A rental firm hires out camera drones by the day to surveyors, roof inspectors and search teams. It needs a small reconnaissance multirotor: a flying camera that hovers, looks down or ahead, and carries small accessories. Hirers land drifting, pack in a hurry and fit propellers themselves, so a wrong propeller must not fit. The firm's own technician does the repairs with hand tools. The rotors must be stoppable without relying on software, and the battery must be visibly isolated for transport.

The maker is a small-series equipment firm. It has sheet-metal, machining, plastics and composites work in house or nearby, additive machines, electronics assembly, and suppliers for moulding, casting, finishing and drone components.

| Need | Target or limit |
|---|---|
| Volume | 120 a year |
| Works cost | 900 euros |
| Mass without accessory | 1,100 g at most |
| Accessory | 400 g; four M3 holes on a 30 mm square; 9 V, 0.5 A and serial line by four-way JST GH plug |
| Hover without accessory | 0.5 h |
| Firm's chargers | 14.4 V lithium-ion, XT60 plug |
| Width over turning rotors | 800 mm at most |
| Case, propellers off | 400 x 400 x 250 mm |
| Wind | holds position in 10 m/s |
| Camera view | straight down to 15° above the horizon; horizon level up to 25° of bank |
| Control and picture | 2 km in open country |
| Drifting landing | 50 N sideways on one foot, nothing bent |
| Battery change | no tools |
| Weather | -10 to 40 °C, sun, light rain |

The designer's answer:

## What the hire day asks

With its accessory the aircraft may weigh 1.5 kg, or 14.7 N. For control in gusts I want twice that in thrust. Three rough cases come on top: 50 N sideways on a foot, a tumble at ten times the weight (150 N) on one arm's end, and a 30 N push by a hand on anything on the deck. The last two are still to be worked out.

## Four rotors on fixed arms

| Choice | Taken | Rejected, and why |
|---|---|---|
| Rotors | four, 254 mm | Six: the case allows discs of 190 mm at most, 1,700 cm² in all against 2,030, and two more motors add 81 g |
| Arms | fixed | Folding: hinges add mass and play, and the fixed airframe already fits the case |
| Battery | under the body | On the deck: it takes the accessory's place |
| Camera axes | roll and tilt | A third, for pan: the aircraft can turn itself, and a motor costs 15 g |

The motors stand on a 450 mm diagonal. The discs span 700 mm, with about 62 mm between neighbours. Propellers of 203 mm would need 1.25 times the hover power, which brings the half hour down to about 25 minutes.

## Arms that stay above the rotors' speed

The rotors reach 7,700 rpm, or 128 Hz, and the arms must not resonate below that. A 14 x 10 mm carbon tube first bends at an estimated 190 Hz in a rigid clamp. A 12 x 10 tube has 0.38 of its stiffness and would fall to about 117 Hz. Aluminium at 14 x 10 adds 17 g an arm.

Milled clamps hold each tube over 22 mm, and a screw's tip in the lower wall keys it against turning. At the outer end, saddle and cap grip the tube. The leg passes through both tube walls and keeps the motor upright.

The leg is 4.5 mm rod. With 50 N at 63 mm below its boss it sees 354 MPa. 7075-T6 yields near 500; 6061 yields near 275 and would bend.

## A drive that refuses the wrong propeller

Each outrunner turns its propeller directly.

| Axis | Needs | Has |
|---|---|---|
| Rotor, hover at the loaded mass as built, 1.56 kg | 3.8 N, 0.06 N m | 0.10 N m rated |
| Rotor, double thrust | 7.6 N, 0.12 N m | 9.2 N; 0.15 N m peak, for short spells |
| Camera roll | about 3 mN m (15 g motor, 18.5 mm off axis) | 20 mN m rated |
| Camera tilt | 0.8 mN m (11 g camera, 7.5 mm off axis) | 20 mN m rated |

The propeller's 4.5 inch pitch at 7,700 rpm gives 14.7 m/s, above the 10 m/s wind.

Each hand of propeller has its own keyed seat: a 7.0 mm bore with flats 5.8 mm apart, or 7.6 with 5.2. Neither hub fits the other adaptor, nor its own upside down. The adaptor stands on the shaft's end, so the propeller screw's pull bypasses the motor's bell and bearings.

## A body between two plates

Two 1.5 mm plates, 18 mm apart, join the clamps. Carbon sheet would save about 30 g (26 cm³ x 1.15 g/cm³). The cost aim decides for laser-cut aluminium.

The boards lie between the plates. The deck carries antennas, satellite receiver, heat sink and accessory posts. The posts' centre is 22 mm off the aircraft's, so 400 g there shifts only about 0.2 N between two opposite rotors.

## The camera

Roll and tilt use the same hollow-shaft gimbal motor. The roll motor hangs on four silicone dampers. Tilt runs from straight down to 20° up, roll 30° each way, with solid stops beyond both so that the cables can't wind up.

## Battery and bowl

Four 21700 cells give 72 Wh. With 15 % kept back and an estimated 116 W in hover, that is 0.53 h. The pack is strapped under a phenolic plate. Band and dome form a bowl that comes off by an 8° twist.

## Stopping, power and leads

A loop plug on the deck carries the battery's plus lead; pulling it cuts everything. A latching side button cuts the supply of the motors' gate drivers, whatever the processors do. The aircraft draws 52 A at its peak from a 60 A pack.

Motor leads run inside the tubes to plugs. The camera's leads pass through the hollow shafts. Signal leads to the deck have loops, so it lifts 50 mm before they are unplugged. Control uses an 868 MHz rod and a whip on a diversity receiver; the picture has a 5.8 GHz antenna.

## How 120 sets a year are made

A 4,000 euro injection mould would put 33 euros on each aircraft in the first year, so no piece needs one; the dome has only a simple forming tool.

| Pieces | Material | Process | What it asks of the shape |
|---|---|---|---|
| Frame plates | 6061, 1.5 mm | laser-cut, anodised | flat, all features through |
| Clamps, saddles, caps, heat sink | 6061 | milled, anodised | reach from two or three sides |
| Sleeves, adaptors, propeller caps, satellite post | 6061 | turned | round, few cross features |
| Legs | 7075 rod | sawn, chamfered | plain rod |
| Panels, nose housing, yoke, ball, shelves, deck housings | ASA | filament-printed | a flat to stand on |
| Belly band | PETG | filament-printed, painted | sloped undersides |
| Dome | polycarbonate | vacuum-formed | draft, even wall |
| Belly plate | phenolic laminate | routed | flat, recesses from one side |
| Pads, gasket | EPDM, foam | cut from sheet | flat |
| Circuit boards | FR4 | etched, reflowed | keyed sockets |

Motors, propellers, tubes, battery, camera, radios, plugs and screws are bought.

## Assembly and repair

1. Build each arm with its motor and leg, and clamp it to the lower plate.
2. Hang the belly plate on the standoffs; fit boards and panels.
3. Build the camera unit aside and screw it in.
4. Fit shelves and modules, plug in the deck's leads, and screw the deck down.
5. Strap in the battery, twist on the bowl, and fit the propellers. The loop plug goes in last.

A propeller needs one screw, but also a key, which goes out with each hire. A hurried hirer may skip threadlocker and lose a propeller in flight, so the screws carry a nylon locking patch near the tip instead, and are new for each hire. The patch measures 2.8 mm across at most and passes freely through 2.9 mm holes in cap and adaptor; in a 2.6 mm hole it could grip under a wrong hub too. The adaptor's floor then bears the screw's 800 N at 224 MPa, and 6061 yields near 275. The patch's hold in 2.8 mm of thread is to be tested. An arm needs the deck off, which is 18 screws: the price of a closed, stiff body.

## Check against the brief

| Target | Verdict |
|---|---|
| 1,100 g | Missed: about 1,160 g; carbon plates would recover only half. The buyer must say whether this will do; if not, the plates become carbon and another 30 g, and the weight of the radio switch asked for below, must come out of the milled clamps and saddles. These weigh about 100 g in all (37 cm³ x 2.7 g/cm³); whether they can spare so much, and at what cost in money and stiffness, is to be worked out |
| 400 g accessory | Mounting met: M3 posts on a 30 mm square. Plug met: four-way JST GH, 9 V, 0.5 A on a 0.75 A fuse; its serial line and the thrust to be tested, 9.2 N against 3.8 N a rotor |
| 0.5 h hover | To be tested; estimate 0.53 h |
| Chargers | Met: 14.4 V, XT60 |
| 800 mm width | Met: 700 mm |
| Case | Met: about 350 x 350 x 219 mm |
| 10 m/s wind | To be tested |
| Camera view | Angles met in level hover: 20° up, less when the nose dips into wind, and 30° of roll. Over 5° of dip misses the 15°, so the dip at 10 m/s is to be worked out and the tilt's travel lengthened to suit. The front discs begin about 22° to each side of straight ahead, so a lens wider than 44° shows them when it looks up; its angle is to be chosen by that, and the picture tested |
| 2 km link | To be tested |
| 50 N on a foot | Leg met, 354 MPa; the tube's hold in its clamp, 3.7 N m, to be tested |
| Battery change | Needs no tools: twist, straps and plug; the force of the twist is to be tested |
| Repair with hand tools | Met for a whole arm: screws and plugs, the deck's among them. A motor alone also needs a soldering iron, as its 11 mm plug won't pass the tube's 10 mm bore |
| Wrong propeller | Met: a wrong hub stands 3.4 mm too high. The 10 mm screw passes a 1.7 mm cap, the 5 mm hub and 0.5 mm of adaptor, so with the right hub it holds by 2.8 mm, and under a wrong one it ends 0.6 mm short of the thread. A 12 mm screw under a 1.2 mm cap would still catch there by about 1.9 mm |
| Stop and isolation | Isolation met by the loop plug. Stopping in flight missed: the button stops the rotors without software, but only on the ground, and the hand must pass under or between the turning discs. The gate drivers' supply therefore needs a second switch, opened from the hirer's hand over its own radio link with no program in it; range, mass, price and proof against false trips in flight are to be worked out. The model that follows has neither this switch nor the lighter plates, clamps and saddles, and must not be released before it has the switch |
| Weather | To be tested; the panels have open vents and sockets, so the boards must be coated against rain. At 40 °C the heat sink would reach 90 °C at rest (an estimated 50 K rise) and burn a hand, so the transmitter must cut its power on the ground. The model has neither yet |
| 900 euros at 120 a year | Not costed; served by aluminium plates, printed housings, two camera axes and bought drives |

Weak spots, of which the first two stay open:

- The dome clears flat ground by only 5.5 mm, so stones will touch it. The buyer must say how rough the ground is; legs 10 mm longer would see 410 MPa.
- The frame twists at an estimated 150 to 165 Hz, where the blades pass in hover. Gyroscope and camera sit on dampers; the first flights' vibration log must show that this is enough, or the frame must be stiffened until it twists above that band.
- Top speed is about 50 km/h, the price of broad, low-pitch hover propellers.

design.py (build123d, millimetres) builds the pieces and their assembly, and ends with product, the parts list, where each made piece names the folder of its shop programs. Its other words: bodies: what moves as one, the first standing still; joins: how the copies of a body hold; joints: a tree, each at 0 in the pose drawn; cables: drawn only; order: each copy with the way it comes from, and how far; show: about six seconds of the product at work; carries: the load of its use; yearly: how many are made in a year; spec: the ratings, loads, sizes and flows of such a product; drives: what moves each axis; tools: tool points with their payload; balances: it walks, flies, swims or balances. Part 1 of 3:

FILE: design.py
"""Reconnaissance quadrotor: four rotors on tube arms, a two-axis camera at the nose (+x), the battery in the belly."""

from functools import cache
from math import acos, cos, degrees, radians, sin, sqrt, tan

from build123d import *


# ---------------------------------------------------------------- layout
MOTOR_DIAGONAL = 450
ARM_ANGLES = (-45, -135, 135, 45)  # front right, rear right, rear left, front left
BLADE_ANGLES = (46, -54, -58, -45)  # from the nose
ROTOR_HANDS = (-1, 1, -1, 1)  # 1 turns anticlockwise from above
DIHEDRAL = 3
AXIS_Z = 66  # the tube's axis in the middle of its root clamp
CLAMP_R = 64  # from the centre to that point
MOTOR_X = (MOTOR_DIAGONAL / 2 - CLAMP_R) / cos(radians(DIHEDRAL))  # along the tube

# clearance holes, inserts and gaps
M2_CLEAR, M25_CLEAR, M3_CLEAR = 2.2, 2.7, 3.2
M2_HEAD_ROOM = 4.4
INSERT_D, INSERT_L, INSERT_BOSS_D = 3, 3, 6.4
INSERT_DEPTH = INSERT_L + 1.5
M3_INSERT_D, M3_INSERT_L, M3_INSERT_HOLE = 4, 4, 3.95
LEAD_IN = 0.3
SHOULDER_D, SHOULDER_HEAD_H = 3, 1.2  # M2 shoulder screws
RUBBER_GRIP = 0.3  # on the diameter
PRINT_GAP = 0.2

# ---------------------------------------------------------------- centre frame
PLATE_T, PLATE_CORNER = 1.5, 1.5
BODY_H = 18  # between the plates
FLOOR_Z, CEILING_Z = AXIS_Z - BODY_H / 2, AXIS_Z + BODY_H / 2
BOTTOM_Z, DECK_Z = FLOOR_Z - PLATE_T, CEILING_Z + PLATE_T
STUB_R, STUB_W, WAIST_R = 74, 28, 40
WAIST_CENTRE = (STUB_W / 2 + WAIST_R) * sqrt(2)
WAIST = WAIST_CENTRE - WAIST_R
PANEL_T, PANEL_SETBACK = 1.2, 0.5
STANDOFF_AF, STANDOFF_STUD, STANDOFF_THREAD, STANDOFF_INSET, STANDOFF_ANGLE = 4, 6, 8, 3.7, 22
EYE_D, EYE_BORE, EYE_H = 7.2, 4.9, 10
STANDOFF_X = WAIST_CENTRE - (WAIST_R + STANDOFF_INSET) * cos(radians(STANDOFF_ANGLE))
STANDOFF_Y = (WAIST_R + STANDOFF_INSET) * sin(radians(STANDOFF_ANGLE))
END_STANDOFFS = [(sx * STANDOFF_X, sy * STANDOFF_Y) for sx in (1, -1) for sy in (1, -1)]
STANDOFFS = [(y, x) for x, y in END_STANDOFFS] + END_STANDOFFS
PANEL_VENTS, PANEL_VENT_PITCH, PANEL_VENT, REAR_VENT = 5, 4.5, (2, 10), (2.5, 6)
NOSE_VENTS, NOSE_VENT_PITCH, NOSE_VENT, POD_VENT_AT = 3, 2.2, (1.2, 9), (51.2, 17.5)
NOSE_VENT_AT = (42.8, 11)
BAY_W, BAY_REACH, BAY_CORNER, BAY_VENTS, BAY_VENT_Y = 24, 63, 3, 2, 46  # the left panel's bay for the battery socket
FLOOR_VENT, FLOOR_VENT_R = (3, 14), 30
NOSE_SCREWS = [(34.5, 10.2), (34.5, -10.2)]
BUTTON_Z, BUTTON_D, BUTTON_L, BUTTON_BOSS_D, BUTTON_Y = 72, 7, 6.5, 11, 45
BUTTON_WAY = (6.8, 3.2)  # passes the button's five-way plug

CLAMP_L, CLAMP_W, CLAMP_GAP, CLAMP_CORNER = 22, 25, 0.5, 2
CLAMP_SCREWS = [(x, y) for x in (-7, 7) for y in (-9.5, 9.5)]
DECK_SCREWS = [(0, y) for y in (-9.5, 9.5)]
KEY_AT, KEY_HOLE = (6, 0), 2.6  # a screw's tip stands in the tube's lower wall and keeps it from turning

# ---------------------------------------------------------------- arms
TUBE_D = 14
TUBE_WALL = 2
TUBE_BORE = TUBE_D - 2 * TUBE_WALL
SLEEVE_D, SLEEVE_L, SLEEVE_BORE, SLEEVE_CHAMFER = 19, 14, 14.1, 1
MOUNT_L, MOUNT_W = 26, 22
SADDLE_TOP, SADDLE_DISC_T, SADDLE_WEB, SADDLE_POCKET_D = 10.5, 2, 1.6, 6.2
TONGUE_X, TONGUE_R = -11, 6  # round the motor leads
CAP_DEPTH, CAP_CHAMFER, CAP_SEAT, CAP_SCALLOP, CAP_FOOT_R = 8.5, 4, 4.5, 5, 12
PINCH_SCREWS = [(x, y) for x in (-6.5, 6.5) for y in (-8.8, 8.8)]
PINCH_THREAD, PINCH_PILOT = 4.5, 5.7  # depths
PHASE_X, PHASE_SLOT, PHASE_HOLE_D = -13.2, (3, 6.5), 6.8  # way of the motor leads
TUBE_L = CLAMP_L / 2 + MOTOR_X + MOUNT_L / 2
LEG_D, LEG_BORE, LEG_BOSS_D, LEG_BOSS_H, LEG_CHAMFER = 4.5, 4.6, 7.5, 2.5, 0.5
LEG_TOP, LEG_SOCKET_TOP = 9.2, 9.5  # the leg passes both walls of the tube and ends in the saddle
TIP_D, TIP_L, TIP_FLOOR = 5.4, 8, 1.5
LEG_REACH = (AXIS_Z + MOTOR_X * sin(radians(DIHEDRAL))) / cos(radians(DIHEDRAL)) - 0.1
LEG_L = LEG_TOP + LEG_REACH - TIP_FLOOR

# ---------------------------------------------------------------- rotor drive, heights from the motor's foot
MOTOR_D, MOTOR_H, MOTOR_RIM, MOTOR_FOOT = 30, 13, 10, 2.4
MOTOR_SCREWS = [(8, 0), (-8, 0), (0, 9.5), (0, -9.5)]  # M3 on the standard 16 x 19 cross
STATOR_D, STATOR_H, STATOR_Z, STATOR_BORE, SLOTS, POLES = 25, 6, 3.9, 11, 12, 14
AIR_GAP, MAGNET_T, BELL_Z = 0.2, 1.3, 3.8
SHAFT_D, SHAFT_OUT, SHAFT_FLAT, SHAFT_THREAD, SHAFT_CHAMFER = 4, 4.5, 1.75, 7, 0.2
BEARING_D, BEARING_W, BEARING_Z = 9, 4, (1.4, 6.2)  # 684
ADAPTOR_D, ADAPTOR_H, ADAPTOR_BORE, SET_SCREW_Z = 10, 4.7, 4.02, 2.2
ADAPTOR_GAP, ADAPTOR_HOLE = 0.3, 2.9  # the adaptor stands on the shaft's end, so far clear of the bell; its hole passes the screw's nylon patch
ADAPTOR_DEPTH = SHAFT_OUT - ADAPTOR_GAP
HUB_D, HUB_H, HUB_TOP_BORE, HUB_KEY_DEPTH, HUB_PLAY = 12, 5, 5, 3.6, 0.1
HUB_KEYS = {-1: (7, 5.8), 1: (7.6, 5.2)}  # bore and flats of each hand: a propeller fits only its own adaptor, right way up
SEAT_H, SEAT_KEY_H = HUB_H - 0.2, HUB_KEY_DEPTH - 0.2
PROP_CAP_D, PROP_CAP_T, PROP_CAP_CHAMFER = 10, 1.7, 0.5  # so thick that under a wrong hub the screw ends short of the shaft's thread
PROP_D = 254
BLADE_ROOT_R = 4
# at even steps from root to tip: chord, share of the chord before the pitch axis, pitch angle, thickness
BLADE = [(7.5, 0.5, 0, 3.4), (12, 0.45, 18, 3.2), (22.5, 0.38, 25, 2.6), (26, 0.39, 23, 2.3), (26, 0.42, 19, 2.1), (24.5, 0.46, 16, 1.9),
         (22.5, 0.49, 13, 1.7), (20, 0.5, 12, 1.5), (17, 0.5, 10, 1.3), (13.5, 0.5, 9, 1.1), (9.5, 0.5, 8, 0.9)]
# along the chord from the trailing edge, and across it in thicknesses
AEROFOIL = [(0, 0.05), (0.3, 0.4), (0.65, 0.6), (0.9, 0.4), (1, 0), (0.9, -0.3), (0.65, -0.4), (0.3, -0.25), (0, -0.1)]

# ---------------------------------------------------------------- belly
BELLY_R, BELLY_GAP = 66.5, 3
BELLY_TOP = BOTTOM_Z - BELLY_GAP
BAND_TOP, BAND_H, BAND_BORE_R, BAND_WALL = BELLY_TOP - PLATE_T, 18.5, 65, 1.1
BAND_Z = BAND_TOP - BAND_H
BEAD_H, LIP_H, BEAD_R, RIBS, RIB_W = 2.5, 1.2, 66.6, 72, 1.6
BAND_VENTS, BAND_VENT, BAND_VENT_Z = 6, (1.6, 8), 11.5
BAND_SCREW_R, BAYONET_TURN, BAYONET_PLAY = 62, 8, 0.1  # band and dome come off together by a twist of the hand
BAND_SCREW_HEAD, KEYHOLE_D, KEYHOLE_W, DETENT, DETENT_ANGLE = 4.5, 5.2, 3.2, 0.5, 1.4
RELIEF_W, RELIEF_R, RELIEF_START, RELIEF_SWEEP = 1.5, 57, 0.3, 12  # the slot behind a detent's spring finger
BELLY_SPACER_D, BELLY_SPACER_HOLE, BELLY_SPACER_HEAD = 4.24, 4.2, (6, 0.6)
DOME_R, DOME_DEPTH, DOME_T, DOME_SKIRT, DOME_DRAFT = 64.4, 27, 1.1, 6.5, 3
DOME_NOSE_R, DOME_NOSE_ANGLE, DOME_RIM_FILLET = 62, 21, 2.5
DOME_LEDGE, BOND_LINE = 1.2, 0.2  # the dome's rim is bonded against it
PACK_X, PACK_Y, PACK_H, PACK_PAD = 88, 77, 22.5, (6, 30, 8)
PACK_PAD_X = (PACK_X - PACK_H + PACK_PAD[0]) / 2 + sqrt(PACK_PAD[2] * (PACK_H - PACK_PAD[2]))  # against the outer cell
STRAP_X, STRAP_W, STRAP_T, STRAP_SLOT = 26.5, 12, 1, (14, 3)
CLAMP_ACCESS_D, NOSE_ACCESS_D = 5.5, 4.5  # screws pass here with the bowl off
XT60, XT60_PITCH, XT60_CUP = (16, 8, 16), 7.2, (4, 3.4)  # width, thickness and length of a housing; a solder cup
XT60_FLANGE, XT60_WINDOW = (30, 12, 3), (17.2, 9.2, 1.6)
XT60_SCREWS = [(-12, 0), (12, 0)]
PACK_PLUG_AT = (0, 56.5)  # a finger's room from the battery, and far from the compass

# ---------------------------------------------------------------- camera gimbal, from the ball's centre
BALL_X, BALL_Z, BALL_R, BALL_HALF_W, BALL_WALL = 85, 75, 22, 14, 1.4
LOUVRES, LOUVRE_FIRST, LOUVRE_STEP, LOUVRE_W, LOUVRE_Y = 9, 32, 10.5, 1.7, (1.5, 8.5)
BROW_H, BROW_R, BROW_START, BROW_SWEEP = 1, 15, 36, 20  # the raised hood over the louvres
BALL_SCREW_X, BALL_SCREW_SEAT = 13.8, 9
CAMERA_W, CAMERA_Z, LENS_D, LENS_Z = 19, (-13, -2), 14, -20.5
BALL_LIP, BALL_SENSOR, BALL_SENSOR_Z = (1, 1.5), (10, 1, 6), 12
GIMBAL_D, GIMBAL_H, GIMBAL_BORE, GIMBAL_PCD, GIMBAL_WALL, GIMBAL_PILOT = 22, 9, 5, 12, 2, (7, 1)
DAMPER_WALL, DAMPER_GAP, DAMPER_HEAD, ROLL_LEAD_WAY, ROLL_LEAD_R = 1.6, 1.2, 5, (7, 2.6), 8.9
YOKE_BACK, YOKE_T, YOKE_END_R, YOKE_BACK_H, YOKE_CORNER = 27, 4, 12.5, 19, 6
YOKE_NEAR, YOKE_FAR = BALL_HALF_W + GIMBAL_H, BALL_HALF_W + 1
YOKE_SEAT, YOKE_CHANNEL, YOKE_LEAD_IN, YOKE_RELIEF_X = 1.5, 4, 1, -16
ROLL_RANGE, ROLL_STOP, ROLL_STOP_L, ROLL_STOP_T = 30, 33, 3.5, 2.4
COVER_T, COVER_SCREWS, COVER_RECESS, COVER_CORNER = 1.2, [(-12, 6.5), (-12, -6.5)], (5, 9, 0.4), 4
PIVOT_D, PIVOT_L, PIVOT_THREAD, PIVOT_HOLE = 3, 8, 3.8, 4.2
TILT_RANGE, STOP_OVERRUN, STOP_R, STOP_ANGLE, STOP_SLOT = 110, 5, 8, 150, (3.6, 3.9)
CAMERA_SCREW_Z, CAMERA_SCREW_SEAT, CAMERA_THREAD = sum(CAMERA_Z) / 2, 12.2, 3
POD_R, POD_WALL, POD_GAP = 13.5, 1.2, 0.7
POD_RIB_X, POD_RIB_H, POD_RIB_T, POD_EYE, POD_EYE_X = (38, 56), 4.5, 2, (4.5, 2), 44.5
ROLL_X = BALL_X - YOKE_BACK - GIMBAL_H  # foot of the roll motor

# ---------------------------------------------------------------- on the deck
POST_FLANGE_D, POST_FLANGE_T, POST_D, POST_H = 25, 1, 13.5, 5
CUP_SCREWS = [(0, -4.2), (0, 4.2)]
CUP_D, CUP_H, CUP_WALL, CUP_FLOOR, CUP_LEDGE, CUP_WELL_R = (23, 27), 9, 1.1, 1.5, 4.6, 7
CUP_WINDOW = (8.6, 3.1)  # passes the lead's plug
KEY_WAY_D, BUNG_HEAD = 2.4, (4, 0.5)  # a key reaches the post's screws through cap and cup
GNSS_CAP_D, GNSS_CAP_H, GNSS_MODULE = 29, 3.5, (15, 15, 6.5)
GNSS_HOLE, GNSS_HOLE_D = (45.5, -4), 8  # along and across the rear right arm; it passes a six-way plug
DECK_PLUG_AT, DECK_PLUG = (43.5, 8.5), (5.5, 4)  # likewise; it shuts the way to the control receiver's bind button
ANTENNA_X, ANTENNA_Y, ANTENNA_LEAN, ANTENNA_SEAT = 4.5, (-22, -9), 24, 10
ANTENNA_L, ANTENNA_D, STUB_ANTENNA_L = 155, 5.5, 37  # from the deck
SMA_HOLE, SMA_WALL, SMA_AF, SMA_POCKET, SMA_THREAD = 6.5, 3, 8, 1.5, 10
MOUNT_FIN, MOUNT_FIN_T, ANTENNA_SCREWS = [(-8, 0), (-24.5, 0), (-24.5, 1), (-15.5, 21), (-14.3, 21), (-8, 6)], 3, [(-10, -6.5), (-10, 6.5)]
COAX_SLOT, MOUNT_TOE = (6, 19), 6.7
WHIP_R, WHIP_LEAN, WHIP_L, WHIP_D, WHIP_FOOT_D = 27, 38, 73, 1.6, 9
WHIP_FERRULE_D, SMALL_DECK_HOLE = 3, 4  # the whip's coaxial plug passes both
ARMING_AT = (37, 5)  # along and across the front right arm
GASKET_T, GASKET_SQUEEZE = 1, 0.2
PAYLOAD_AT, PAYLOAD_PITCH, PAYLOAD_POST_H = (-15, 16), 30, 10  # four M3 posts, clear of the propellers' discs
SINK_X, SINK_W, SINK_T, SINK_CORNER = (-28.5, 9), 26, 1.5, 4.5  # from the front left clamp's middle
FIN_T, FIN_H, FIN_PITCH, FIN_FIRST, FINS = 1.2, 7, 4.4, 3.4, (6, 2)  # inboard and outboard of the deck screws
SINK_PAD, SINK_PAD_X, SINK_SCREW_Y, SINK_THREAD, SINK_PILOT = (11, 16, 3.1), -20.5, 5, 3, 3.7  # reaches through the deck

# ---------------------------------------------------------------- electronics
STACK_ANGLE, STACK_PITCH = 45, 30.5  # the standard board pattern, its edges toward the arms
BOARD_T, BOARD_W, BOARD_CORNER = 1.6, 38, 3.5
NUT_H, STACK_SPACER = 2.4, 4
GROMMET_HOLE, GROMMET_D, GROMMET_FLANGE = 4, 6, 1.5
POWER_Z = FLOOR_Z + NUT_H
FLIGHT_Z = POWER_Z + BOARD_T + STACK_SPACER + GROMMET_FLANGE
POWER_W, POWER_REACH, POWER_CORNER = 61, 38, 1  # across the waists, and from the middle toward an arm
MR30, MR30_PITCH, MR30_PIN_R, MR30_SETBACK = (9, 11.4, 5.2), 3.5, 24.5, 4.2  # a motor's socket: its housing, and where that begins from the pins
MR30_PIN_HOLE, MR30_EARS, MR30_EAR_HOLE, MR30_GRIP, MR30_ENTRY = 1.9, (10, 13), 1, 8, 4.5
BATTERY_PADS, LEAD_HOLE_D, LEAD_D = [(5, -7.5), (7, -1)], 3, 3  # plus, minus
TAB_W, TAB_REACH, TAB_CORNER = 24, 34.6, 1  # the flight board reaches the rear panel
USB, USB_Y, USB_WINDOW = (7.3, 8.9, 3.2), -5.5, (13.4, 7.2)  # passes a USB-C plug's 12.4 x 6.5 overmould
PAYLOAD_SOCKET, PAYLOAD_SOCKET_AT, PAYLOAD_WINDOW = (4.1, 8.3, 4.3), (-33.8, 7), (8.6, 5.4)  # JST GH, 4-way
SHELF, SHELF_R, TAPE_T = (19, 21, 1.2), 39.5, 1
SHELF_Z = FLOOR_Z + EYE_H
MODULE, MODULE_R, RECEIVER, RECEIVER_AT, MODULE_PAD = (20, 19, 1), 41, (16, 11, 1), (39, 4), (15, 10)
SHIELD, SHIELD_X = (14, 17, 1.6), CLAMP_R + SINK_PAD_X - MODULE_R  # on the video transmitter
FINE_PLUG_H, GIMBAL_SOCKETS = 1.8, {"roll": (6.4, -6.2), "tilt": (6.4, 0.4), "sensor": (4.8, 6.2)}  # 0.8 mm pitch: width and place
PLUG_L, PLUG_H = 6.5, 2.9
# sockets of the flight board: pins, edge (degrees in the board's frame), place along that edge
# Sockets with as many pins have the same supply and pin-out: four for 9 V modules, six for 5 V modules, five for the button, three for the debug probe.
FLIGHT_SOCKETS = {"power": (12, 90, -3.9), "video": (4, 0, 5.5), "gimbal": (4, 90, 8), "service": (3, 0, -5),
                  "receiver": (6, 180, 7), "satellite": (6, 180, -4), "button": (5, 270, -4.5)}
FLIGHT_SOCKET_R, POWER_SOCKET_R, SOCKET_PITCH = 16, 9.5, 1

BASE = (Align.CENTER, Align.CENTER, Align.MIN)
HANG = (Align.CENTER, Align.CENTER, Align.MAX)


# ================================================================ shared outlines and places
def turned(angle, x, y):
    """The point x, y turned about the origin."""
    return x * cos(radians(angle)) - y * sin(radians(angle)), x * sin(radians(angle)) + y * cos(radians(angle))


def at_clamps(points):
    """Points about a root clamp's middle, repeated at all four arms."""
    return [turned(angle, CLAMP_R + x, y) for angle in ARM_ANGLES for x, y in points]


STACK_HOLES = [(u * STACK_PITCH / 2, v * STACK_PITCH / 2) for u in (1, -1) for v in (1, -1)]
STACK_SCREWS = [turned(STACK_ANGLE, *hole) for hole in STACK_HOLES]
GIMBAL_SCREWS = [turned(angle, GIMBAL_PCD / 2, 0) for angle in (45, 135, 225, 315)]
BAND_SCREW_ANGLE = ARM_ANGLES[0] + BAYONET_TURN / 2  # the keyholes lie under the stubs, out of the rain
BAND_SCREWS = [turned(BAND_SCREW_ANGLE + angle, BAND_SCREW_R, 0) for angle in (0, 90, 180, 270)]
STRAP_SLOTS = [(sx * STRAP_X, sy * (PACK_Y + STRAP_T) / 2) for sx in (1, -1) for sy in (1, -1)]
PACK_SOCKET_SCREWS = [(PACK_PLUG_AT[0] + x, PACK_PLUG_AT[1] + y) for x, y in XT60_SCREWS]
ARMING_SCREWS = [turned(ARM_ANGLES[0], ARMING_AT[0] + x, ARMING_AT[1] + y) for x, y in XT60_SCREWS]
PAYLOAD_HOLES = [(PAYLOAD_AT[0] + u * PAYLOAD_PITCH / 2, PAYLOAD_AT[1] + v * PAYLOAD_PITCH / 2) for u in (1, -1) for v in (1, -1)]
SINK_SCREWS = [(SINK_PAD_X, side * SINK_SCREW_Y) for side in (1, -1)]
FIN_PLACES = sorted(side * (FIN_FIRST + k * FIN_PITCH) for side, count in zip((-1, 1), FINS) for k in range(count))
ANTENNA_MID = (ANTENNA_X, sum(ANTENNA_Y) / 2)
ANTENNA_PITCH = ANTENNA_Y[1] - ANTENNA_Y[0]
MOUNT_SCREWS = [(ANTENNA_MID[0] + x, ANTENNA_MID[1] + y) for x, y in ANTENNA_SCREWS]
STOP_AT = turned(STOP_ANGLE, STOP_R, 0)  # in x and z
LEVEL = Plane.XY.rotated((0, DIHEDRAL, 0))  # the plates' plane, seen from a tube


def body_outline(inset=0):
    """A cross of four stubs with hollow waists."""
    half, flank = STUB_W / 2 - inset, STUB_W / 2 + WAIST_R
    with BuildSketch() as outline:
        with BuildLine():
            for angle in ARM_ANGLES:
                Polyline(*[turned(angle, x, y) for x, y in ((flank, -half), (STUB_R, -half), (STUB_R, half), (flank, half))])
                ThreePointArc(turned(angle, flank, half), turned(angle + 45, WAIST - inset, 0), turned(angle + 90, flank, -half))
        make_face()
    return outline.sketch


def bay_outline(inset=0):
    """The bay that stands out from a waist, drawn at the front one."""
    with BuildSketch() as outline:
        Rectangle(BAY_REACH - inset, BAY_W - 2 * inset, align=(Align.MIN, Align.CENTER))
        fillet(outline.vertices().group_by(Axis.X)[-1], BAY_CORNER - inset)
    return outline.sketch


def frame_plate_outline():
    with BuildSketch() as outline:
        add(body_outline())
        fillet(outline.vertices().sort_by_distance((0, 0, 0))[-8:], PLATE_CORNER)
    return outline.sketch


def clamp_outline():
    with BuildSketch() as outline:
        RectangleRounded(CLAMP_L, CLAMP_W, CLAMP_CORNER)
    return outline.sketch


def mount_outline():
    """Plan of the motor saddle's and cap's blocks: the corners follow the motor."""
    with BuildSketch() as outline:
        Circle(MOTOR_D / 2)
        Rectangle(MOUNT_L, MOUNT_W, mode=Mode.INTERSECT)
    return outline.sketch


def saddle_disc_outline():
    lean = 180 - degrees(acos((MOTOR_D / 2 - TONGUE_R) / -TONGUE_X))
    (x, y), (u, v) = turned(lean, MOTOR_D / 2, 0), turned(lean, TONGUE_R, 0)
    with BuildSketch() as outline:
        with BuildLine():
            ThreePointArc((x, -y), (MOTOR_D / 2, 0), (x, y))
            Line((x, y), (TONGUE_X + u, v))
            ThreePointArc((TONGUE_X + u, v), (TONGUE_X - TONGUE_R, 0), (TONGUE_X + u, -v))
            Line((TONGUE_X + u, -v), (x, -y))
        make_face()
    return outline.sketch


# ================================================================ centre frame
def make_lower_plate():
    with BuildPart() as plate:
        with BuildSketch():
            add(frame_plate_outline())
            with PolarLocations(FLOOR_VENT_R, 4):
                SlotOverall(FLOOR_VENT[1], FLOOR_VENT[0], rotation=90, mode=Mode.SUBTRACT)
        extrude(amount=PLATE_T)
        for points, d in lower_plate_holes():
            with Locations(*points):
                Hole(d / 2)
    return plate.part


def lower_plate_holes():
    return [(NOSE_SCREWS, M2_CLEAR), (at_clamps([*CLAMP_SCREWS, KEY_AT]) + STANDOFFS, M25_CLEAR), (STACK_SCREWS, M3_CLEAR)]


def make_upper_plate():
    with BuildPart() as plate:
        with BuildSketch() as outline:
            add(frame_plate_outline())
            add(bay_outline(), rotation=90)  # roofs the battery socket
            fillet(outline.vertices().sort_by_distance((0, WAIST, 0))[:2], BAY_CORNER)
            with Locations(ANTENNA_MID):
                SlotOverall(COAX_SLOT[1], COAX_SLOT[0], rotation=90, mode=Mode.SUBTRACT)
            with Locations(Rot(Z=ARM_ANGLES[0]) * Pos(*ARMING_AT)):  # the deck lifts off over the arming socket
                RectangleRounded(*XT60_WINDOW, mode=Mode.SUBTRACT)
            with Locations(Rot(Z=ARM_ANGLES[3]) * Pos(CLAMP_R + SINK_PAD_X, 0)):  # for the heat sink's pad
                RectangleRounded(SINK_PAD[0] + 0.6, SINK_PAD[1] + 0.6, 2.3, mode=Mode.SUBTRACT)
        extrude(amount=PLATE_T)
        for points, d in upper_plate_holes():
            with Locations(*points):
                Hole(d / 2)
    return plate.part


def upper_plate_holes():
    return [(MOUNT_SCREWS, M2_CLEAR), (at_clamps(DECK_SCREWS) + STANDOFFS + ARMING_SCREWS, M25_CLEAR), (PAYLOAD_HOLES, M3_CLEAR),
            ([turned(ARM_ANGLES[3], WHIP_R, 0), turned(ARM_ANGLES[1], *DECK_PLUG_AT)], SMALL_DECK_HOLE), ([turned(ARM_ANGLES[1], *GNSS_HOLE)], GNSS_HOLE_D)]


@cache
def clamp_half(side):
    """Half a root clamp, above (1) or below (-1) the tube. Its plate face slopes by the dihedral."""
    with BuildPart() as half:
        with BuildSketch(Plane.XY.offset(side * CLAMP_GAP / 2)):
            add(clamp_outline())
        extrude(amount=side * BODY_H)
        split(bisect_by=LEVEL.offset(side * BODY_H / 2), keep=Keep.BOTTOM if side > 0 else Keep.TOP)
        Cylinder(TUBE_D / 2, 2 * CLAMP_L, rotation=(0, 90, 0), mode=Mode.SUBTRACT)
    return half.part


def make_lower_clamp():
    with BuildPart() as clamp:
        add(clamp_half(-1))
        with BuildSketch(LEVEL):
            with Locations(KEY_AT):
                Circle(2.5 / 2)
            with Locations(*CLAMP_SCREWS):
                Circle(M25_CLEAR / 2)
        extrude(amount=BODY_H, both=True, mode=Mode.SUBTRACT)
    return clamp.part


def make_upper_clamp():
    with BuildPart() as clamp:
        add(clamp_half(1))
        with BuildSketch(LEVEL):
            with Locations(*CLAMP_SCREWS, *DECK_SCREWS):
                Circle(2.5 / 2)
        extrude(amount=BODY_H, both=True, mode=Mode.SUBTRACT)
    return clamp.part


def eye_bore():
    """What a standoff needs, with a lead-in at the foot."""
    with BuildPart() as bore:
        Cylinder(EYE_BORE / 2, BODY_H, align=BASE)
        Cone(EYE_BORE / 2 + LEAD_IN, EYE_BORE / 2, LEAD_IN, align=BASE)
    return bore.part


@cache
def waist_panel():
    """The wall of the front waist, with two eyes that slide over standoffs."""
    reach = STUB_R - PANEL_SETBACK
    with BuildPart() as panel:
        with BuildSketch():
            add(body_outline())
            add(body_outline(PANEL_T), mode=Mode.SUBTRACT)
            with Locations((reach / sqrt(2), 0)):
                Rectangle(reach, reach, rotation=45, mode=Mode.INTERSECT)
        extrude(amount=BODY_H)
        with BuildSketch():
            with Locations(*END_STANDOFFS[:2]):
                Circle(EYE_D / 2)
        extrude(amount=EYE_H)
        with Locations(*END_STANDOFFS[:2]):
            add(eye_bore(), mode=Mode.SUBTRACT)
    return panel.part


def make_side_panel():
    # Its bay shields the battery socket's terminals
    with BuildPart() as panel:
        with BuildSketch():
            add(bay_outline())
            add(body_outline(PANEL_T / 2), mode=Mode.SUBTRACT)
        extrude(amount=BODY_H)
        add(waist_panel())
        extrude(bay_outline(PANEL_T), amount=BODY_H, mode=Mode.SUBTRACT)
        with BuildSketch(Plane.XZ):
            with Locations((BAY_VENT_Y, BODY_H / 2)), GridLocations(PANEL_VENT_PITCH, 0, BAY_VENTS, 1):
                SlotOverall(PANEL_VENT[1], PANEL_VENT[0], rotation=90)
        extrude(amount=BAY_W / 2 + 1, both=True, mode=Mode.SUBTRACT)
    return panel.part


def make_rear_panel():
    # Vents, and windows for the flight board's USB and payload sockets
    board_top = FLIGHT_Z + BOARD_T - FLOOR_Z
    with BuildPart() as panel:
        add(waist_panel())
        with BuildSketch(Plane.YZ.offset(WAIST - 3)):
            with Locations((0, EYE_H / 2)), GridLocations(PANEL_VENT_PITCH, 0, PANEL_VENTS, 1):
                SlotOverall(REAR_VENT[1], REAR_VENT[0], rotation=90)
            with Locations((-USB_Y, board_top + USB[2] / 2)):
                SlotOverall(*USB_WINDOW)
            with Locations((-PAYLOAD_SOCKET_AT[1], board_top + PAYLOAD_SOCKET[2] / 2)):
                RectangleRounded(*PAYLOAD_WINDOW, 1)
        extrude(amount=8, mode=Mode.SUBTRACT)
    return panel.part


def make_switch_panel():
    z = BUTTON_Z - FLOOR_Z
    with BuildPart() as panel:
        with BuildSketch(Plane.YZ.offset(WAIST - PANEL_T)):
            with Locations((0, z)):
                Circle(BUTTON_BOSS_D / 2)
        extrude(amount=BUTTON_Y - WAIST + PANEL_T)
        chamfer(panel.edges().group_by(Axis.X)[-1], 0.8)
        extrude(body_outline(PANEL_T / 2), amount=BODY_H, mode=Mode.SUBTRACT)
        with BuildSketch(Plane.XY.offset(BODY_H - PRINT_GAP)):
            add(body_outline(-PRINT_GAP))
        extrude(amount=BUTTON_BOSS_D, mode=Mode.SUBTRACT)
        add(waist_panel())
        with BuildSketch(Plane.YZ.offset(BUTTON_Y)):
            with Locations((0, z)):
                Circle((BUTTON_D + PRINT_GAP) / 2)
        extrude(amount=-BUTTON_L - 0.5, mode=Mode.SUBTRACT)
        with BuildSketch(Plane.YZ.offset(BUTTON_Y)):
            with Locations((0, z)):
                RectangleRounded(*BUTTON_WAY, 0.6)
        extrude(amount=-2 * BUTTON_L, mode=Mode.SUBTRACT)
    return panel.part


def make_nose_housing():
    """The front panel with the pod that shrouds the roll motor and holds it on four dampers."""
    z, wall_x = BALL_Z - FLOOR_Z, ROLL_X - DAMPER_GAP
    yoke_edge = YOKE_BACK_H / 2 + (YOKE_END_R - YOKE_BACK_H / 2) * ROLL_STOP_L / YOKE_BACK
    stop_w = 2 * ((z - ROLL_STOP_T) * cos(radians(ROLL_STOP)) - yoke_edge) / sin(radians(ROLL_STOP))

    def pod_section(inset):
        with BuildSketch(Plane.YZ) as section:
            with Locations((0, z)):
                Circle(POD_R - inset)
                Rectangle(2 * (POD_R - inset), z - inset, align=(Align.CENTER, Align.MAX))
        return section.sketch

    with BuildPart() as room:
        extrude(pod_section(POD_WALL), amount=wall_x - DAMPER_WALL)
        with BuildSketch(Plane.XY.offset(BODY_H - PRINT_GAP)):
            add(body_outline(-PRINT_GAP - POD_WALL))
        extrude(amount=2 * POD_R, mode=Mode.SUBTRACT)
        with Locations((0, 0, POD_WALL)):  # the cables' way through the panel
            Box(WAIST + 2, 2 * (POD_R - POD_WALL), BODY_H - POD_WALL, align=(Align.MIN, Align.CENTER, Align.MIN))
    with BuildPart() as housing:
        extrude(pod_section(0), amount=ROLL_X + GIMBAL_H - POD_GAP)
        chamfer(housing.edges().group_by(Axis.X)[-1].sort_by(Axis.Z)[1:], 0.6)
        extrude(body_outline(PANEL_T / 2), amount=BODY_H, mode=Mode.SUBTRACT)
        with BuildSketch(Plane.XY.offset(BODY_H - PRINT_GAP)):
            add(body_outline(-PRINT_GAP))
        extrude(amount=2 * POD_R, mode=Mode.SUBTRACT)
        with BuildSketch(Plane.XZ):  # rib along the roof, with an eye
            with Locations((sum(POD_RIB_X) / 2, z + POD_R - 0.5)):
                Trapezoid(POD_RIB_X[1] - POD_RIB_X[0], POD_RIB_H + 0.5, 65, align=(Align.CENTER, Align.MIN))
            with Locations((POD_EYE_X, z + POD_R + 0.5 + POD_EYE[1] / 2)):
                SlotOverall(*POD_EYE, mode=Mode.SUBTRACT)
        extrude(amount=POD_RIB_T / 2, both=True)
        add(waist_panel())
        add(room.part, mode=Mode.SUBTRACT)
        with BuildSketch():  # two feet, screwed to the lower plate so that the camera has no play
            for screw_at, eye in zip(NOSE_SCREWS, END_STANDOFFS):
                SlotArc(Edge.make_line(screw_at, eye), INSERT_BOSS_D)
        extrude(amount=INSERT_DEPTH + 1.5)
        with Locations(*NOSE_SCREWS):
            Cylinder(INSERT_D / 2, INSERT_DEPTH, align=BASE, mode=Mode.SUBTRACT)
        with Locations(*END_STANDOFFS[:2]):
            add(eye_bore(), mode=Mode.SUBTRACT)
        with Locations((ROLL_X, 0)):  # the yoke's back meets this tongue just beyond either end of its roll
            Box(GIMBAL_H + ROLL_STOP_L, stop_w, ROLL_STOP_T, align=(Align.MIN, Align.CENTER, Align.MIN))
        with BuildSketch(Plane.XZ):  # air for the roll motor, and for the body, which it leaves by the rear panel
            with Locations(POD_VENT_AT, NOSE_VENT_AT), GridLocations(NOSE_VENT_PITCH, 0, NOSE_VENTS, 1):
                SlotOverall(NOSE_VENT[1], NOSE_VENT[0], rotation=90)
        extrude(amount=POD_R, both=True, mode=Mode.SUBTRACT)
        wall = Plane.YZ.offset(wall_x).shift_origin((wall_x, 0, z))
        with BuildSketch(wall):
            Circle(POD_R - POD_WALL - 0.3)
        extrude(amount=GIMBAL_H + DAMPER_GAP, mode=Mode.SUBTRACT)
        with BuildSketch(wall):
            Circle(GIMBAL_BORE / 2 + 0.5)
            with Locations(*GIMBAL_SCREWS):
                Circle(GROMMET_HOLE / 2)
            with Locations((0, -ROLL_LEAD_R)):
                SlotOverall(*ROLL_LEAD_WAY)  # passes the motor's own plug
        extrude(amount=-DAMPER_WALL, mode=Mode.SUBTRACT)
        with BuildSketch(wall.offset(-DAMPER_WALL - 1)):  # ways for the upper screws
            with Locations(*GIMBAL_SCREWS[:2]):
                Circle(DAMPER_HEAD / 2 + PRINT_GAP)
        extrude(amount=-2 * POD_R, mode=Mode.SUBTRACT)
    return housing.part


# ================================================================ arms
def make_arm_tube():
    with BuildPart() as tube:
        with BuildSketch(Plane.YZ.offset(-CLAMP_L / 2)):
            Circle(TUBE_D / 2)
            Circle(TUBE_BORE / 2, mode=Mode.SUBTRACT)
        extrude(amount=TUBE_L)
        with BuildSketch(LEVEL):
            with Locations(KEY_AT):
                Circle(KEY_HOLE / 2)
        extrude(amount=-TUBE_D, mode=Mode.SUBTRACT)
        with Locations((MOTOR_X + PHASE_X, 0, 0)):
            Cylinder(PHASE_HOLE_D / 2, TUBE_D, align=BASE, mode=Mode.SUBTRACT)
        with Locations((MOTOR_X, 0, 0)):  # the leg passes here and keeps the motor upright
            Cylinder(LEG_BORE / 2, 2 * TUBE_D, mode=Mode.SUBTRACT)
    return tube.part


def make_arm_sleeve():
    with BuildPart() as sleeve:
        Cylinder(SLEEVE_D / 2, SLEEVE_L, align=BASE)
        chamfer(sleeve.edges().sort_by(Axis.Z)[-1], SLEEVE_CHAMFER)
        Hole(SLEEVE_BORE / 2)
        chamfer(sleeve.edges().filter_by(GeomType.CIRCLE).group_by(SortBy.RADIUS)[0].sort_by(Axis.Z)[-1], LEAD_IN)
    return sleeve.part


def make_motor_saddle():
    with BuildPart() as saddle:
        with BuildSketch(Plane.XY.offset(CLAMP_GAP / 2)):
            add(mount_outline())
        extrude(amount=SADDLE_TOP - SADDLE_DISC_T - CLAMP_GAP / 2)
        with BuildSketch(Plane.XY.offset(SADDLE_TOP)):
            add(saddle_disc_outline())
        extrude(amount=-SADDLE_DISC_T)
        Cylinder(TUBE_D / 2, 2 * MOTOR_D, rotation=(0, 90, 0), mode=Mode.SUBTRACT)
        with Locations(*MOTOR_SCREWS):
            Cylinder(SADDLE_POCKET_D / 2, SADDLE_TOP - SADDLE_WEB, align=BASE, mode=Mode.SUBTRACT)
            Hole(M3_CLEAR / 2)
        Cylinder(LEG_BORE / 2, LEG_SOCKET_TOP, align=BASE, mode=Mode.SUBTRACT)
        with Locations(*[(x, y, CLAMP_GAP / 2) for x, y in PINCH_SCREWS]):
            Cylinder(2 / 2, PINCH_THREAD, align=BASE, mode=Mode.SUBTRACT)
            Cylinder(1.6 / 2, PINCH_PILOT, align=BASE, mode=Mode.SUBTRACT)
        with BuildSketch():
            with Locations((PHASE_X, 0)):
                SlotOverall(PHASE_SLOT[1], PHASE_SLOT[0], rotation=90)
        extrude(amount=SADDLE_TOP, mode=Mode.SUBTRACT)
    return saddle.part


def make_motor_cap():
    with BuildPart() as cap:
        with BuildSketch(Plane.XY.offset(-CLAMP_GAP / 2)):
            add(mount_outline())
        extrude(amount=-(CAP_DEPTH - CLAMP_GAP / 2))
        with BuildSketch(Plane.YZ) as section:
            Rectangle(MOUNT_W, CAP_DEPTH, align=(Align.CENTER, Align.MAX))
            chamfer(section.vertices().group_by(Axis.Y)[0], CAP_CHAMFER)
        extrude(amount=MOTOR_D, both=True, mode=Mode.INTERSECT)
        with Locations((0, 0, -CAP_DEPTH)):
            Cone(CAP_FOOT_R, CAP_FOOT_R + CAP_DEPTH, CAP_DEPTH, align=BASE, mode=Mode.INTERSECT)  # rounds the four lower corners
            Cylinder(LEG_BOSS_D / 2, LEG_BOSS_H, align=HANG)
        Cylinder(TUBE_D / 2, 2 * MOTOR_D, rotation=(0, 90, 0), mode=Mode.SUBTRACT)
        with BuildSketch(Plane.XY.offset(-CAP_SEAT)):
            for x, y in PINCH_SCREWS:
                SlotCenterPoint((x, 2 * y), (x, y), CAP_SCALLOP)
        extrude(amount=-CAP_DEPTH, mode=Mode.SUBTRACT)
        with Locations(*PINCH_SCREWS):
            Hole(M2_CLEAR / 2)
        Hole(LEG_BORE / 2)
    return cap.part


def make_leg():
    with BuildPart() as leg:
        Cylinder(LEG_D / 2, LEG_L, align=HANG)
        chamfer(leg.edges().filter_by(GeomType.CIRCLE), LEG_CHAMFER)
    return leg.part


def make_leg_tip():
    with BuildPart() as tip:
        Cylinder(TIP_D / 2, TIP_L, align=BASE)
        fillet(tip.edges().sort_by(Axis.Z)[0], 0.8)
        with Locations((0, 0, TIP_FLOOR)):
            Cylinder((LEG_D - RUBBER_GRIP) / 2, TIP_L, align=BASE, mode=Mode.SUBTRACT)
    return tip.part


def make_tube_plug():
    with BuildPart() as plug:
        Cylinder(TUBE_D / 2, 1.6, align=BASE)
        fillet(plug.edges().sort_by(Axis.Z)[-1], 1)
        Cylinder(TUBE_BORE / 2 - 0.6, 6, align=HANG)
        with Locations(*[(0, 0, -z) for z in (1, 2.9, 4.8)]):  # three fins, drawn as they lie bent in the bore
            Cylinder(TUBE_BORE / 2 + 0.07, 1.2, align=HANG)
        Cylinder(TUBE_BORE / 2 - 1.5, 6, align=HANG, mode=Mode.SUBTRACT)
    return plug.part


def make_lead_bush():
    # Lines the motor leads' way through saddle and tube
    with BuildPart() as bush:
        with BuildSketch():
            SlotOverall(PHASE_SLOT[1] + RUBBER_GRIP, PHASE_SLOT[0] + RUBBER_GRIP, rotation=90)
            SlotOverall(PHASE_SLOT[1] - 1, PHASE_SLOT[0] - 1, rotation=90, mode=Mode.SUBTRACT)
        extrude(amount=-6)
    return bush.part


def make_tube_grommet():
    # Keeps the motor leads off the tube's edge
    with BuildPart() as grommet:
        Cylinder(TUBE_D / 2 - 0.3, 1, align=BASE)
        Cylinder((TUBE_BORE + RUBBER_GRIP) / 2, 4, align=HANG)
        Hole(TUBE_BORE / 2 - 1)
    return grommet.part


# ================================================================ rotor drive
def make_motor_base():
    with BuildPart() as base:
        Cylinder(MOTOR_D / 2, BELL_Z - 0.4, align=BASE)
        with Locations((0, 0, MOTOR_FOOT)):
            Cylinder(MOTOR_D / 2 - 1, BELL_Z, align=BASE, mode=Mode.SUBTRACT)
        with Locations((0, 0, 0.9)), PolarLocations(MOTOR_D / 2, 6, start_angle=30):  # cooling slots in the rim
            Box(4, 9, 1.5, align=BASE, mode=Mode.SUBTRACT)
        with PolarLocations(10.3, 4, start_angle=45):
            Hole(2.3)
        with BuildSketch():
            with Locations((PHASE_X + 0.6, 0)):
                SlotOverall(PHASE_SLOT[1], PHASE_SLOT[0] + 0.6, rotation=90)
        extrude(amount=BELL_Z, mode=Mode.SUBTRACT)
        Cylinder(STATOR_BORE / 2, BEARING_Z[1] + BEARING_W, align=BASE)
        Cylinder(BEARING_D / 2, BEARING_Z[0] + BEARING_W, align=BASE, mode=Mode.SUBTRACT)
        with Locations((0, 0, BEARING_Z[1])):
            Cylinder(BEARING_D / 2, BEARING_W, align=BASE, mode=Mode.SUBTRACT)
        Hole(BEARING_D / 2 - 0.7)
        with Locations(*MOTOR_SCREWS):
            Hole(3 / 2)
    return base.part


def make_motor_stator():
    # Laminated stack of twelve teeth
    with BuildPart() as stator:
        with BuildSketch(Plane.XY.offset(STATOR_Z)):
            Circle(STATOR_D / 2)
            Circle(STATOR_D / 2 - 0.8, mode=Mode.SUBTRACT)
            with PolarLocations(STATOR_D / 2, SLOTS, start_angle=180 / SLOTS):
                Rectangle(3, 1.4, mode=Mode.SUBTRACT)
            with PolarLocations(STATOR_D / 2 - 3, SLOTS):
                Rectangle(5.6, 1.6)
            Circle(STATOR_BORE / 2 + 1.4)
            Circle(STATOR_BORE / 2, mode=Mode.SUBTRACT)
        extrude(amount=STATOR_H)
    return stator.part


def make_motor_winding():
    # Twelve coils and the links between them
    with BuildPart() as coil:
        with BuildSketch(Plane.YZ.offset(7.4)):
            with Locations((0, STATOR_Z + STATOR_H / 2)):
                RectangleRounded(3.7, STATOR_H + 2, 1.2)
                Rectangle(1.6, STATOR_H, mode=Mode.SUBTRACT)
        extrude(amount=4)
    with BuildPart() as winding:
        with PolarLocations(0, SLOTS):
            add(coil.part)
        with BuildSketch(Plane.XY.offset(STATOR_Z - 0.9)):
            Circle(7.8)
            Circle(7, mode=Mode.SUBTRACT)
        extrude(amount=0.7)
        with Locations((PHASE_X - 0.4, 0, MOTOR_FOOT + 0.2)):  # where the three leads join
            Box(3.2, 5, 0.9, align=(Align.MIN, Align.CENTER, Align.MIN))
    return winding.part


def make_motor_bell():
    bore, rim, seat = STATOR_D / 2 + AIR_GAP + MAGNET_T, MOTOR_RIM, BEARING_Z[1] + BEARING_W
    with BuildPart() as bell:
        with BuildSketch(Plane.XZ):
            Polygon((bore, BELL_Z), (MOTOR_D / 2, BELL_Z), (MOTOR_D / 2, rim), (MOTOR_D / 2 - 1.8, rim + 1.5), (6, MOTOR_H), (SHAFT_D / 2, MOTOR_H),
                    (SHAFT_D / 2, seat), (2.8, seat), (2.8, seat + 0.5), (5, MOTOR_H - 1.1), (STATOR_D / 2 - 0.6, rim + 1.1), (bore, rim), align=None)
        revolve(axis=Axis.Z)
        with PolarLocations(9.6, 6):
            Hole(3.2)
    return bell.part


def make_motor_magnets():
    # Fourteen arc magnets on their film of glue
    inner = STATOR_D / 2 + AIR_GAP
    with BuildPart() as magnets:
        with BuildSketch(Plane.XY.offset(STATOR_Z)):
            Circle(inner + MAGNET_T)
            Circle(inner, mode=Mode.SUBTRACT)
            with PolarLocations(inner, POLES):
                Rectangle(2 * (MAGNET_T - 0.2), 1.2, mode=Mode.SUBTRACT)
        extrude(amount=STATOR_H)
    return magnets.part


def make_motor_shaft():
    with BuildPart() as shaft:
        with Locations((0, 0, 0.1)):
            Cylinder(SHAFT_D / 2, MOTOR_H + SHAFT_OUT - 0.1, align=BASE)
        chamfer(shaft.edges().sort_by(Axis.Z)[-1], SHAFT_CHAMFER)
        with BuildSketch(Plane.XY.offset(BEARING_Z[0] - 0.85)):  # groove for the E-clip
            Circle(SHAFT_D)
            Circle(3.2 / 2, mode=Mode.SUBTRACT)
        extrude(amount=0.65, mode=Mode.SUBTRACT)
        with Locations((0, SHAFT_FLAT + 1, MOTOR_H + ADAPTOR_GAP + SET_SCREW_Z)):
            Box(SHAFT_D, 2, 3, mode=Mode.SUBTRACT)
        with Locations((0, 0, MOTOR_H + SHAFT_OUT)):  # for the propeller's screw
            Hole(2.5 / 2, SHAFT_THREAD)
    return shaft.part


def make_motor_clip():
    # DIN 6799 clip under its shim
    with BuildPart() as clip:
        with BuildSketch(Plane.XY.offset(BEARING_Z[0] - 0.8)):
            Circle(7 / 2)
            Circle(3.2 / 2, mode=Mode.SUBTRACT)
            Polygon((0, 0), (4, -3.5), (4, 3.5), align=None, mode=Mode.SUBTRACT)
        extrude(amount=0.6)
        with BuildSketch(Plane.XY.offset(BEARING_Z[0] - 0.2)):
            Circle(5.6 / 2)
            Circle(SHAFT_D / 2, mode=Mode.SUBTRACT)
        extrude(amount=0.2)
    return clip.part


def ring(bore, outside, width):
    with BuildPart() as part:
        Cylinder(outside / 2, width, align=BASE)
        Hole(bore / 2)
    return part.part


def make_motor_bearing_inner():
    return ring(SHAFT_D, 5.6, BEARING_W)


def make_motor_bearing_outer():
    return ring(5.7, BEARING_D, BEARING_W)


def hub_key(hand, play=0):
    bore, flats = HUB_KEYS[hand]
    with BuildSketch() as key:
        Circle((bore - play) / 2)
        Rectangle(HUB_D, flats - play, mode=Mode.INTERSECT)
    return key.sketch


def prop_adaptor(hand):
    """The floor of its bore bears the propeller screw's 800 N on the shaft's end (224 MPa), so none of it reaches bell, clip or bearings."""
    with BuildPart() as adaptor:
        Cylinder(ADAPTOR_D / 2, ADAPTOR_H, align=BASE)
        with BuildSketch(Plane.XY.offset(ADAPTOR_H)):  # two flats drive the hub
            add(hub_key(hand, HUB_PLAY))
        extrude(amount=SEAT_KEY_H)
        Cylinder((HUB_TOP_BORE - HUB_PLAY) / 2, ADAPTOR_H + SEAT_H, align=BASE)
        chamfer(adaptor.edges().sort_by(Axis.Z)[-1], LEAD_IN)
        Cylinder(ADAPTOR_BORE / 2, ADAPTOR_DEPTH, align=BASE, mode=Mode.SUBTRACT)
        Cone(ADAPTOR_BORE / 2 + LEAD_IN, ADAPTOR_BORE / 2, LEAD_IN, align=BASE, mode=Mode.SUBTRACT)
        Hole(ADAPTOR_HOLE / 2)
        with BuildSketch(Plane.XZ):
            with Locations((0, SET_SCREW_Z)):
                Circle(2.5 / 2)
        extrude(amount=-ADAPTOR_D, mode=Mode.SUBTRACT)
    return adaptor.part


def make_clockwise_adaptor():
    return prop_adaptor(-1)


def make_anticlockwise_adaptor():
    return prop_adaptor(1)


def make_prop_cap():
    with BuildPart() as cap:
        Cylinder(PROP_CAP_D / 2, PROP_CAP_T, align=BASE)
        chamfer(cap.edges().sort_by(Axis.Z)[-1], PROP_CAP_CHAMFER)
        Hole(ADAPTOR_HOLE / 2)
    return cap.part


def propeller(hand):
    with BuildPart() as blade:
        for k, (chord, lead, pitch, thick) in enumerate(BLADE):
            radius = BLADE_ROOT_R + k * (PROP_D / 2 - BLADE_ROOT_R) / (len(BLADE) - 1)
            points = [turned(pitch, (along - 1 + lead) * chord, across * thick) for along, across in AEROFOIL]
            with BuildSketch(Plane.YZ.offset(radius)):
                with BuildLine():
                    outline = Spline([(hand * y, z + HUB_H / 2) for y, z in points])
                    Line(outline @ 1, outline @ 0)
                make_face()
        loft()
    with BuildPart() as prop:
        Cylinder(HUB_D / 2, HUB_H, align=BASE)
        with PolarLocations(0, 2):
            add(blade.part)
        extrude(hub_key(hand), amount=HUB_KEY_DEPTH, mode=Mode.SUBTRACT)
        Hole(HUB_TOP_BORE / 2)
    return prop.part


def make_clockwise_propeller():
    return propeller(-1)


def make_anticlockwise_propeller():
    return propeller(1)

# ================================================================ belly
def keyhole():
    """A band screw's head enters at the wide end; its shoulder clicks past a bump on the inner wall, and stops at angle 0."""
    with BuildSketch() as hole:
        with BuildLine():
            way = CenterArc((0, 0), BAND_SCREW_R, 0, -BAYONET_TURN)
        SlotArc(way, KEYHOLE_W)
        with Locations(way @ 1):
            Circle(KEYHOLE_D / 2)
        with Locations(turned(-DETENT_ANGLE, BAND_SCREW_R - KEYHOLE_W + DETENT, 0)):
            Circle(KEYHOLE_W / 2, mode=Mode.SUBTRACT)
    return hole.sketch


def relief_path():
    """From a keyhole's end to a clamp screw's access hole. The slot makes the keyhole's inner wall a spring finger, which gives
    the shoulder 0.4 mm at 4 N and 60 MPa: the four let the bowl pass at under 1 N m, and are at rest once it is home."""
    with BuildLine() as path:
        Line(turned(RELIEF_START, BAND_SCREW_R, 0), turned(RELIEF_START, RELIEF_R, 0))
        CenterArc((0, 0), RELIEF_R, RELIEF_START, -RELIEF_SWEEP)
    return path.edges().sort_by(SortBy.LENGTH)


def relief():
    with BuildSketch() as slot:
        for edge in relief_path():
            SlotArc(edge, RELIEF_W)
    return slot.sketch


def make_belly_plate():
    with BuildPart() as plate:
        with BuildSketch():
            Circle(BELLY_R)
            add(belly_plate_windows(), mode=Mode.SUBTRACT)
            with PolarLocations(0, len(BAND_SCREWS), start_angle=BAND_SCREW_ANGLE):
                add(keyhole(), mode=Mode.SUBTRACT)
                add(relief(), mode=Mode.SUBTRACT)
        extrude(amount=PLATE_T)
        for points, d in belly_plate_holes():
            with Locations(*points):
                Hole(d / 2)
        with Locations(*STANDOFFS):  # the spacers' heads lie flush over the battery
            Cylinder(BELLY_SPACER_HEAD[0] / 2, BELLY_SPACER_HEAD[1], align=BASE, mode=Mode.SUBTRACT)
    return plate.part


def belly_plate_windows():
    with BuildSketch() as windows:
        with Locations(PACK_PLUG_AT):
            RectangleRounded(*XT60_WINDOW)
        with Locations(*STRAP_SLOTS):
            SlotOverall(*STRAP_SLOT)
    return windows.sketch


def belly_plate_holes():
    return [(PACK_SOCKET_SCREWS, M25_CLEAR), (STANDOFFS, BELLY_SPACER_HOLE), (NOSE_SCREWS, NOSE_ACCESS_D), (at_clamps(CLAMP_SCREWS[:2]), CLAMP_ACCESS_D)]


def make_belly_spacer():
    # Knurled, and pressed in from below; the belly hangs on its head
    with BuildPart() as spacer:
        Cylinder(BELLY_SPACER_D / 2, PLATE_T + BELLY_GAP, align=BASE)
        chamfer(spacer.edges().sort_by(Axis.Z)[-1], LEAD_IN)
        Cylinder(BELLY_SPACER_HEAD[0] / 2 - 0.1, BELLY_SPACER_HEAD[1], align=BASE)
        Hole(2.5 / 2)
    return spacer.part


def make_belly_band():
    outer = BAND_BORE_R + BAND_WALL
    step, seat = BEAD_R - outer, DOME_SKIRT + BOND_LINE
    with BuildPart() as band:
        with BuildSketch(Plane.XZ):
            Polygon((BAND_BORE_R + LEAD_IN, 0), (BEAD_R, 0), (BEAD_R, LIP_H), (outer, LIP_H + step), (outer, BAND_H - BEAD_H - step),
                    (BEAD_R, BAND_H - BEAD_H), (BEAD_R, BAND_H), (BAND_BORE_R, BAND_H), (BAND_BORE_R, seat + DOME_LEDGE + 0.4),
                    (BAND_BORE_R - DOME_LEDGE, seat + 0.4), (BAND_BORE_R - DOME_LEDGE, seat), (BAND_BORE_R, seat),
                    (BAND_BORE_R, LEAD_IN), align=None)
        revolve(axis=Axis.Z)
        with BuildSketch(Plane.XY.offset(LIP_H / 2)):
            with PolarLocations(outer - 0.05, RIBS, start_angle=180 / RIBS):
                Rectangle(0.8, RIB_W)
        extrude(amount=BAND_H - LIP_H)
        with BuildSketch(Plane.XY.offset(BAND_H)):
            with PolarLocations(BAND_SCREW_R, len(BAND_SCREWS), start_angle=BAND_SCREW_ANGLE):
                Circle(INSERT_BOSS_D / 2)
                Rectangle(BAND_BORE_R + 0.5 - BAND_SCREW_R, INSERT_BOSS_D, align=(Align.MIN, Align.CENTER))
        extrude(amount=-INSERT_DEPTH - 1)
        with Locations(*[(x, y, BAND_H) for x, y in BAND_SCREWS]):
            Hole(INSERT_D / 2, INSERT_DEPTH)
        with Locations((0, 0, BAND_VENT_Z)), PolarLocations(outer, BAND_VENTS, start_angle=30):
            Box(2.4, BAND_VENT[0], BAND_VENT[1] - 2, mode=Mode.SUBTRACT)
    return band.part


def dome_section(inset):
    """Half section of the dome from its rim (z = 0): round apex, slightly bulging flank, skirt."""
    nose = (DOME_NOSE_R * sin(radians(DOME_NOSE_ANGLE)), -DOME_DEPTH + DOME_NOSE_R * (1 - cos(radians(DOME_NOSE_ANGLE))))
    rim_top = (DOME_R + DOME_SKIRT * tan(radians(DOME_DRAFT)), DOME_SKIRT)
    with BuildSketch() as section:
        with BuildLine():
            apex = TangentArc((0, -DOME_DEPTH), nose, tangent=(1, 0))
            TangentArc(nose, (DOME_R, 0), tangent=apex % 1)
            Polyline((DOME_R, 0), rim_top, (rim_top[0], 3 * DOME_SKIRT), (0, 3 * DOME_SKIRT), (0, -DOME_DEPTH))
        make_face()
        fillet(section.vertices().sort_by_distance((DOME_R, 0, 0))[0], DOME_RIM_FILLET)
        mirror(about=Plane.YZ)
        if inset:
            offset(amount=-inset)
        with Locations((0, DOME_SKIRT)):
            Rectangle(2 * DOME_R, 2 * DOME_DEPTH, align=(Align.MIN, Align.MAX), mode=Mode.INTERSECT)
    return section.sketch


def make_dome():
    with BuildPart() as dome:
        with BuildSketch(Plane.XZ):
            add(dome_section(0))
            add(dome_section(DOME_T), mode=Mode.SUBTRACT)
        revolve(axis=Axis.Z)
    return dome.part


def dome_bore(z):
    """The inside radius of the dome's skirt."""
    return DOME_R - DOME_T / cos(radians(DOME_DRAFT)) + z * tan(radians(DOME_DRAFT))


def make_battery():
    # Four 21700 cells side by side in shrink sleeve; fuse and protection board lie across their left ends
    with BuildPart() as pack:
        with BuildSketch(Plane.XZ):
            with GridLocations((PACK_X - PACK_H) / 3, 0, 4, 1):
                Circle(PACK_H / 2)
            Rectangle(PACK_X - PACK_H, PACK_H - 5)
            with Locations((0, PACK_H / 4)):  # the thermistor and the cells' sensing wires under the sleeve
                Rectangle(PACK_X - PACK_H, PACK_H / 2)
        extrude(amount=PACK_Y / 2, both=True)
    return pack.part


def make_battery_pad():
    # Stops the battery fore and aft
    return tape(*PACK_PAD)


def make_battery_strap():
    # Hook-and-loop tape round the pack and through the belly plate
    height = PACK_H + PLATE_T
    with BuildPart() as strap:
        with BuildSketch(Plane.YZ):
            RectangleRounded(PACK_Y + 2 * STRAP_T, height + 2 * STRAP_T, STRAP_T)
            Rectangle(PACK_Y, height, mode=Mode.SUBTRACT)
        extrude(amount=STRAP_W / 2, both=True)
    return strap.part


def xt60_outline(shrink=0):
    with BuildSketch() as outline:
        Rectangle(XT60[0] - 2 * shrink, XT60[1] - 2 * shrink)
        chamfer(outline.vertices().group_by(Axis.X)[-1], 2.4 - shrink / 2)
    return outline.sketch


def xt60_housing(length, shrink=0):
    """An XT60's keyed housing, along z."""
    with BuildPart() as housing:
        extrude(xt60_outline(shrink), amount=length)
    return housing.part


def xt60_flange():
    with BuildSketch() as flange:
        RectangleRounded(*XT60_FLANGE[:2], 2)
    return flange.sketch


def xt60_socket(setback):
    """A panel socket: mating face at z = 0, a flange with two M2.5 nuts so far behind it, solder cups below."""
    with BuildPart() as socket:
        with Locations((0, 0, -XT60[2])):
            add(xt60_housing(XT60[2]))
        with BuildSketch(Plane.XY.offset(-setback)):
            add(xt60_flange())
            with Locations(*XT60_SCREWS):
                Circle(2.5 / 2, mode=Mode.SUBTRACT)
        extrude(amount=-XT60_FLANGE[2])
        with Locations((0, 0, -XT60[2] / 2)):
            add(xt60_housing(XT60[2] / 2, 1), mode=Mode.SUBTRACT)
        with Locations((0, 0, -XT60[2])), GridLocations(XT60_PITCH, 0, 2, 1):
            Cylinder(XT60_CUP[0] / 2, XT60_CUP[1], align=HANG)
    return socket.part


def make_battery_socket():
    return xt60_socket(PLATE_T)


def make_arming_socket():
    return xt60_socket(XT60[2] - XT60_FLANGE[2])


def make_arming_gasket():
    # Hugs the socket and is squeezed between its flange and the deck
    with BuildPart() as gasket:
        with BuildSketch():
            add(xt60_flange())
            add(xt60_outline(), mode=Mode.SUBTRACT)
        extrude(amount=GASKET_T)
        with Locations(*XT60_SCREWS):
            Hole(M25_CLEAR / 2)
    return gasket.part
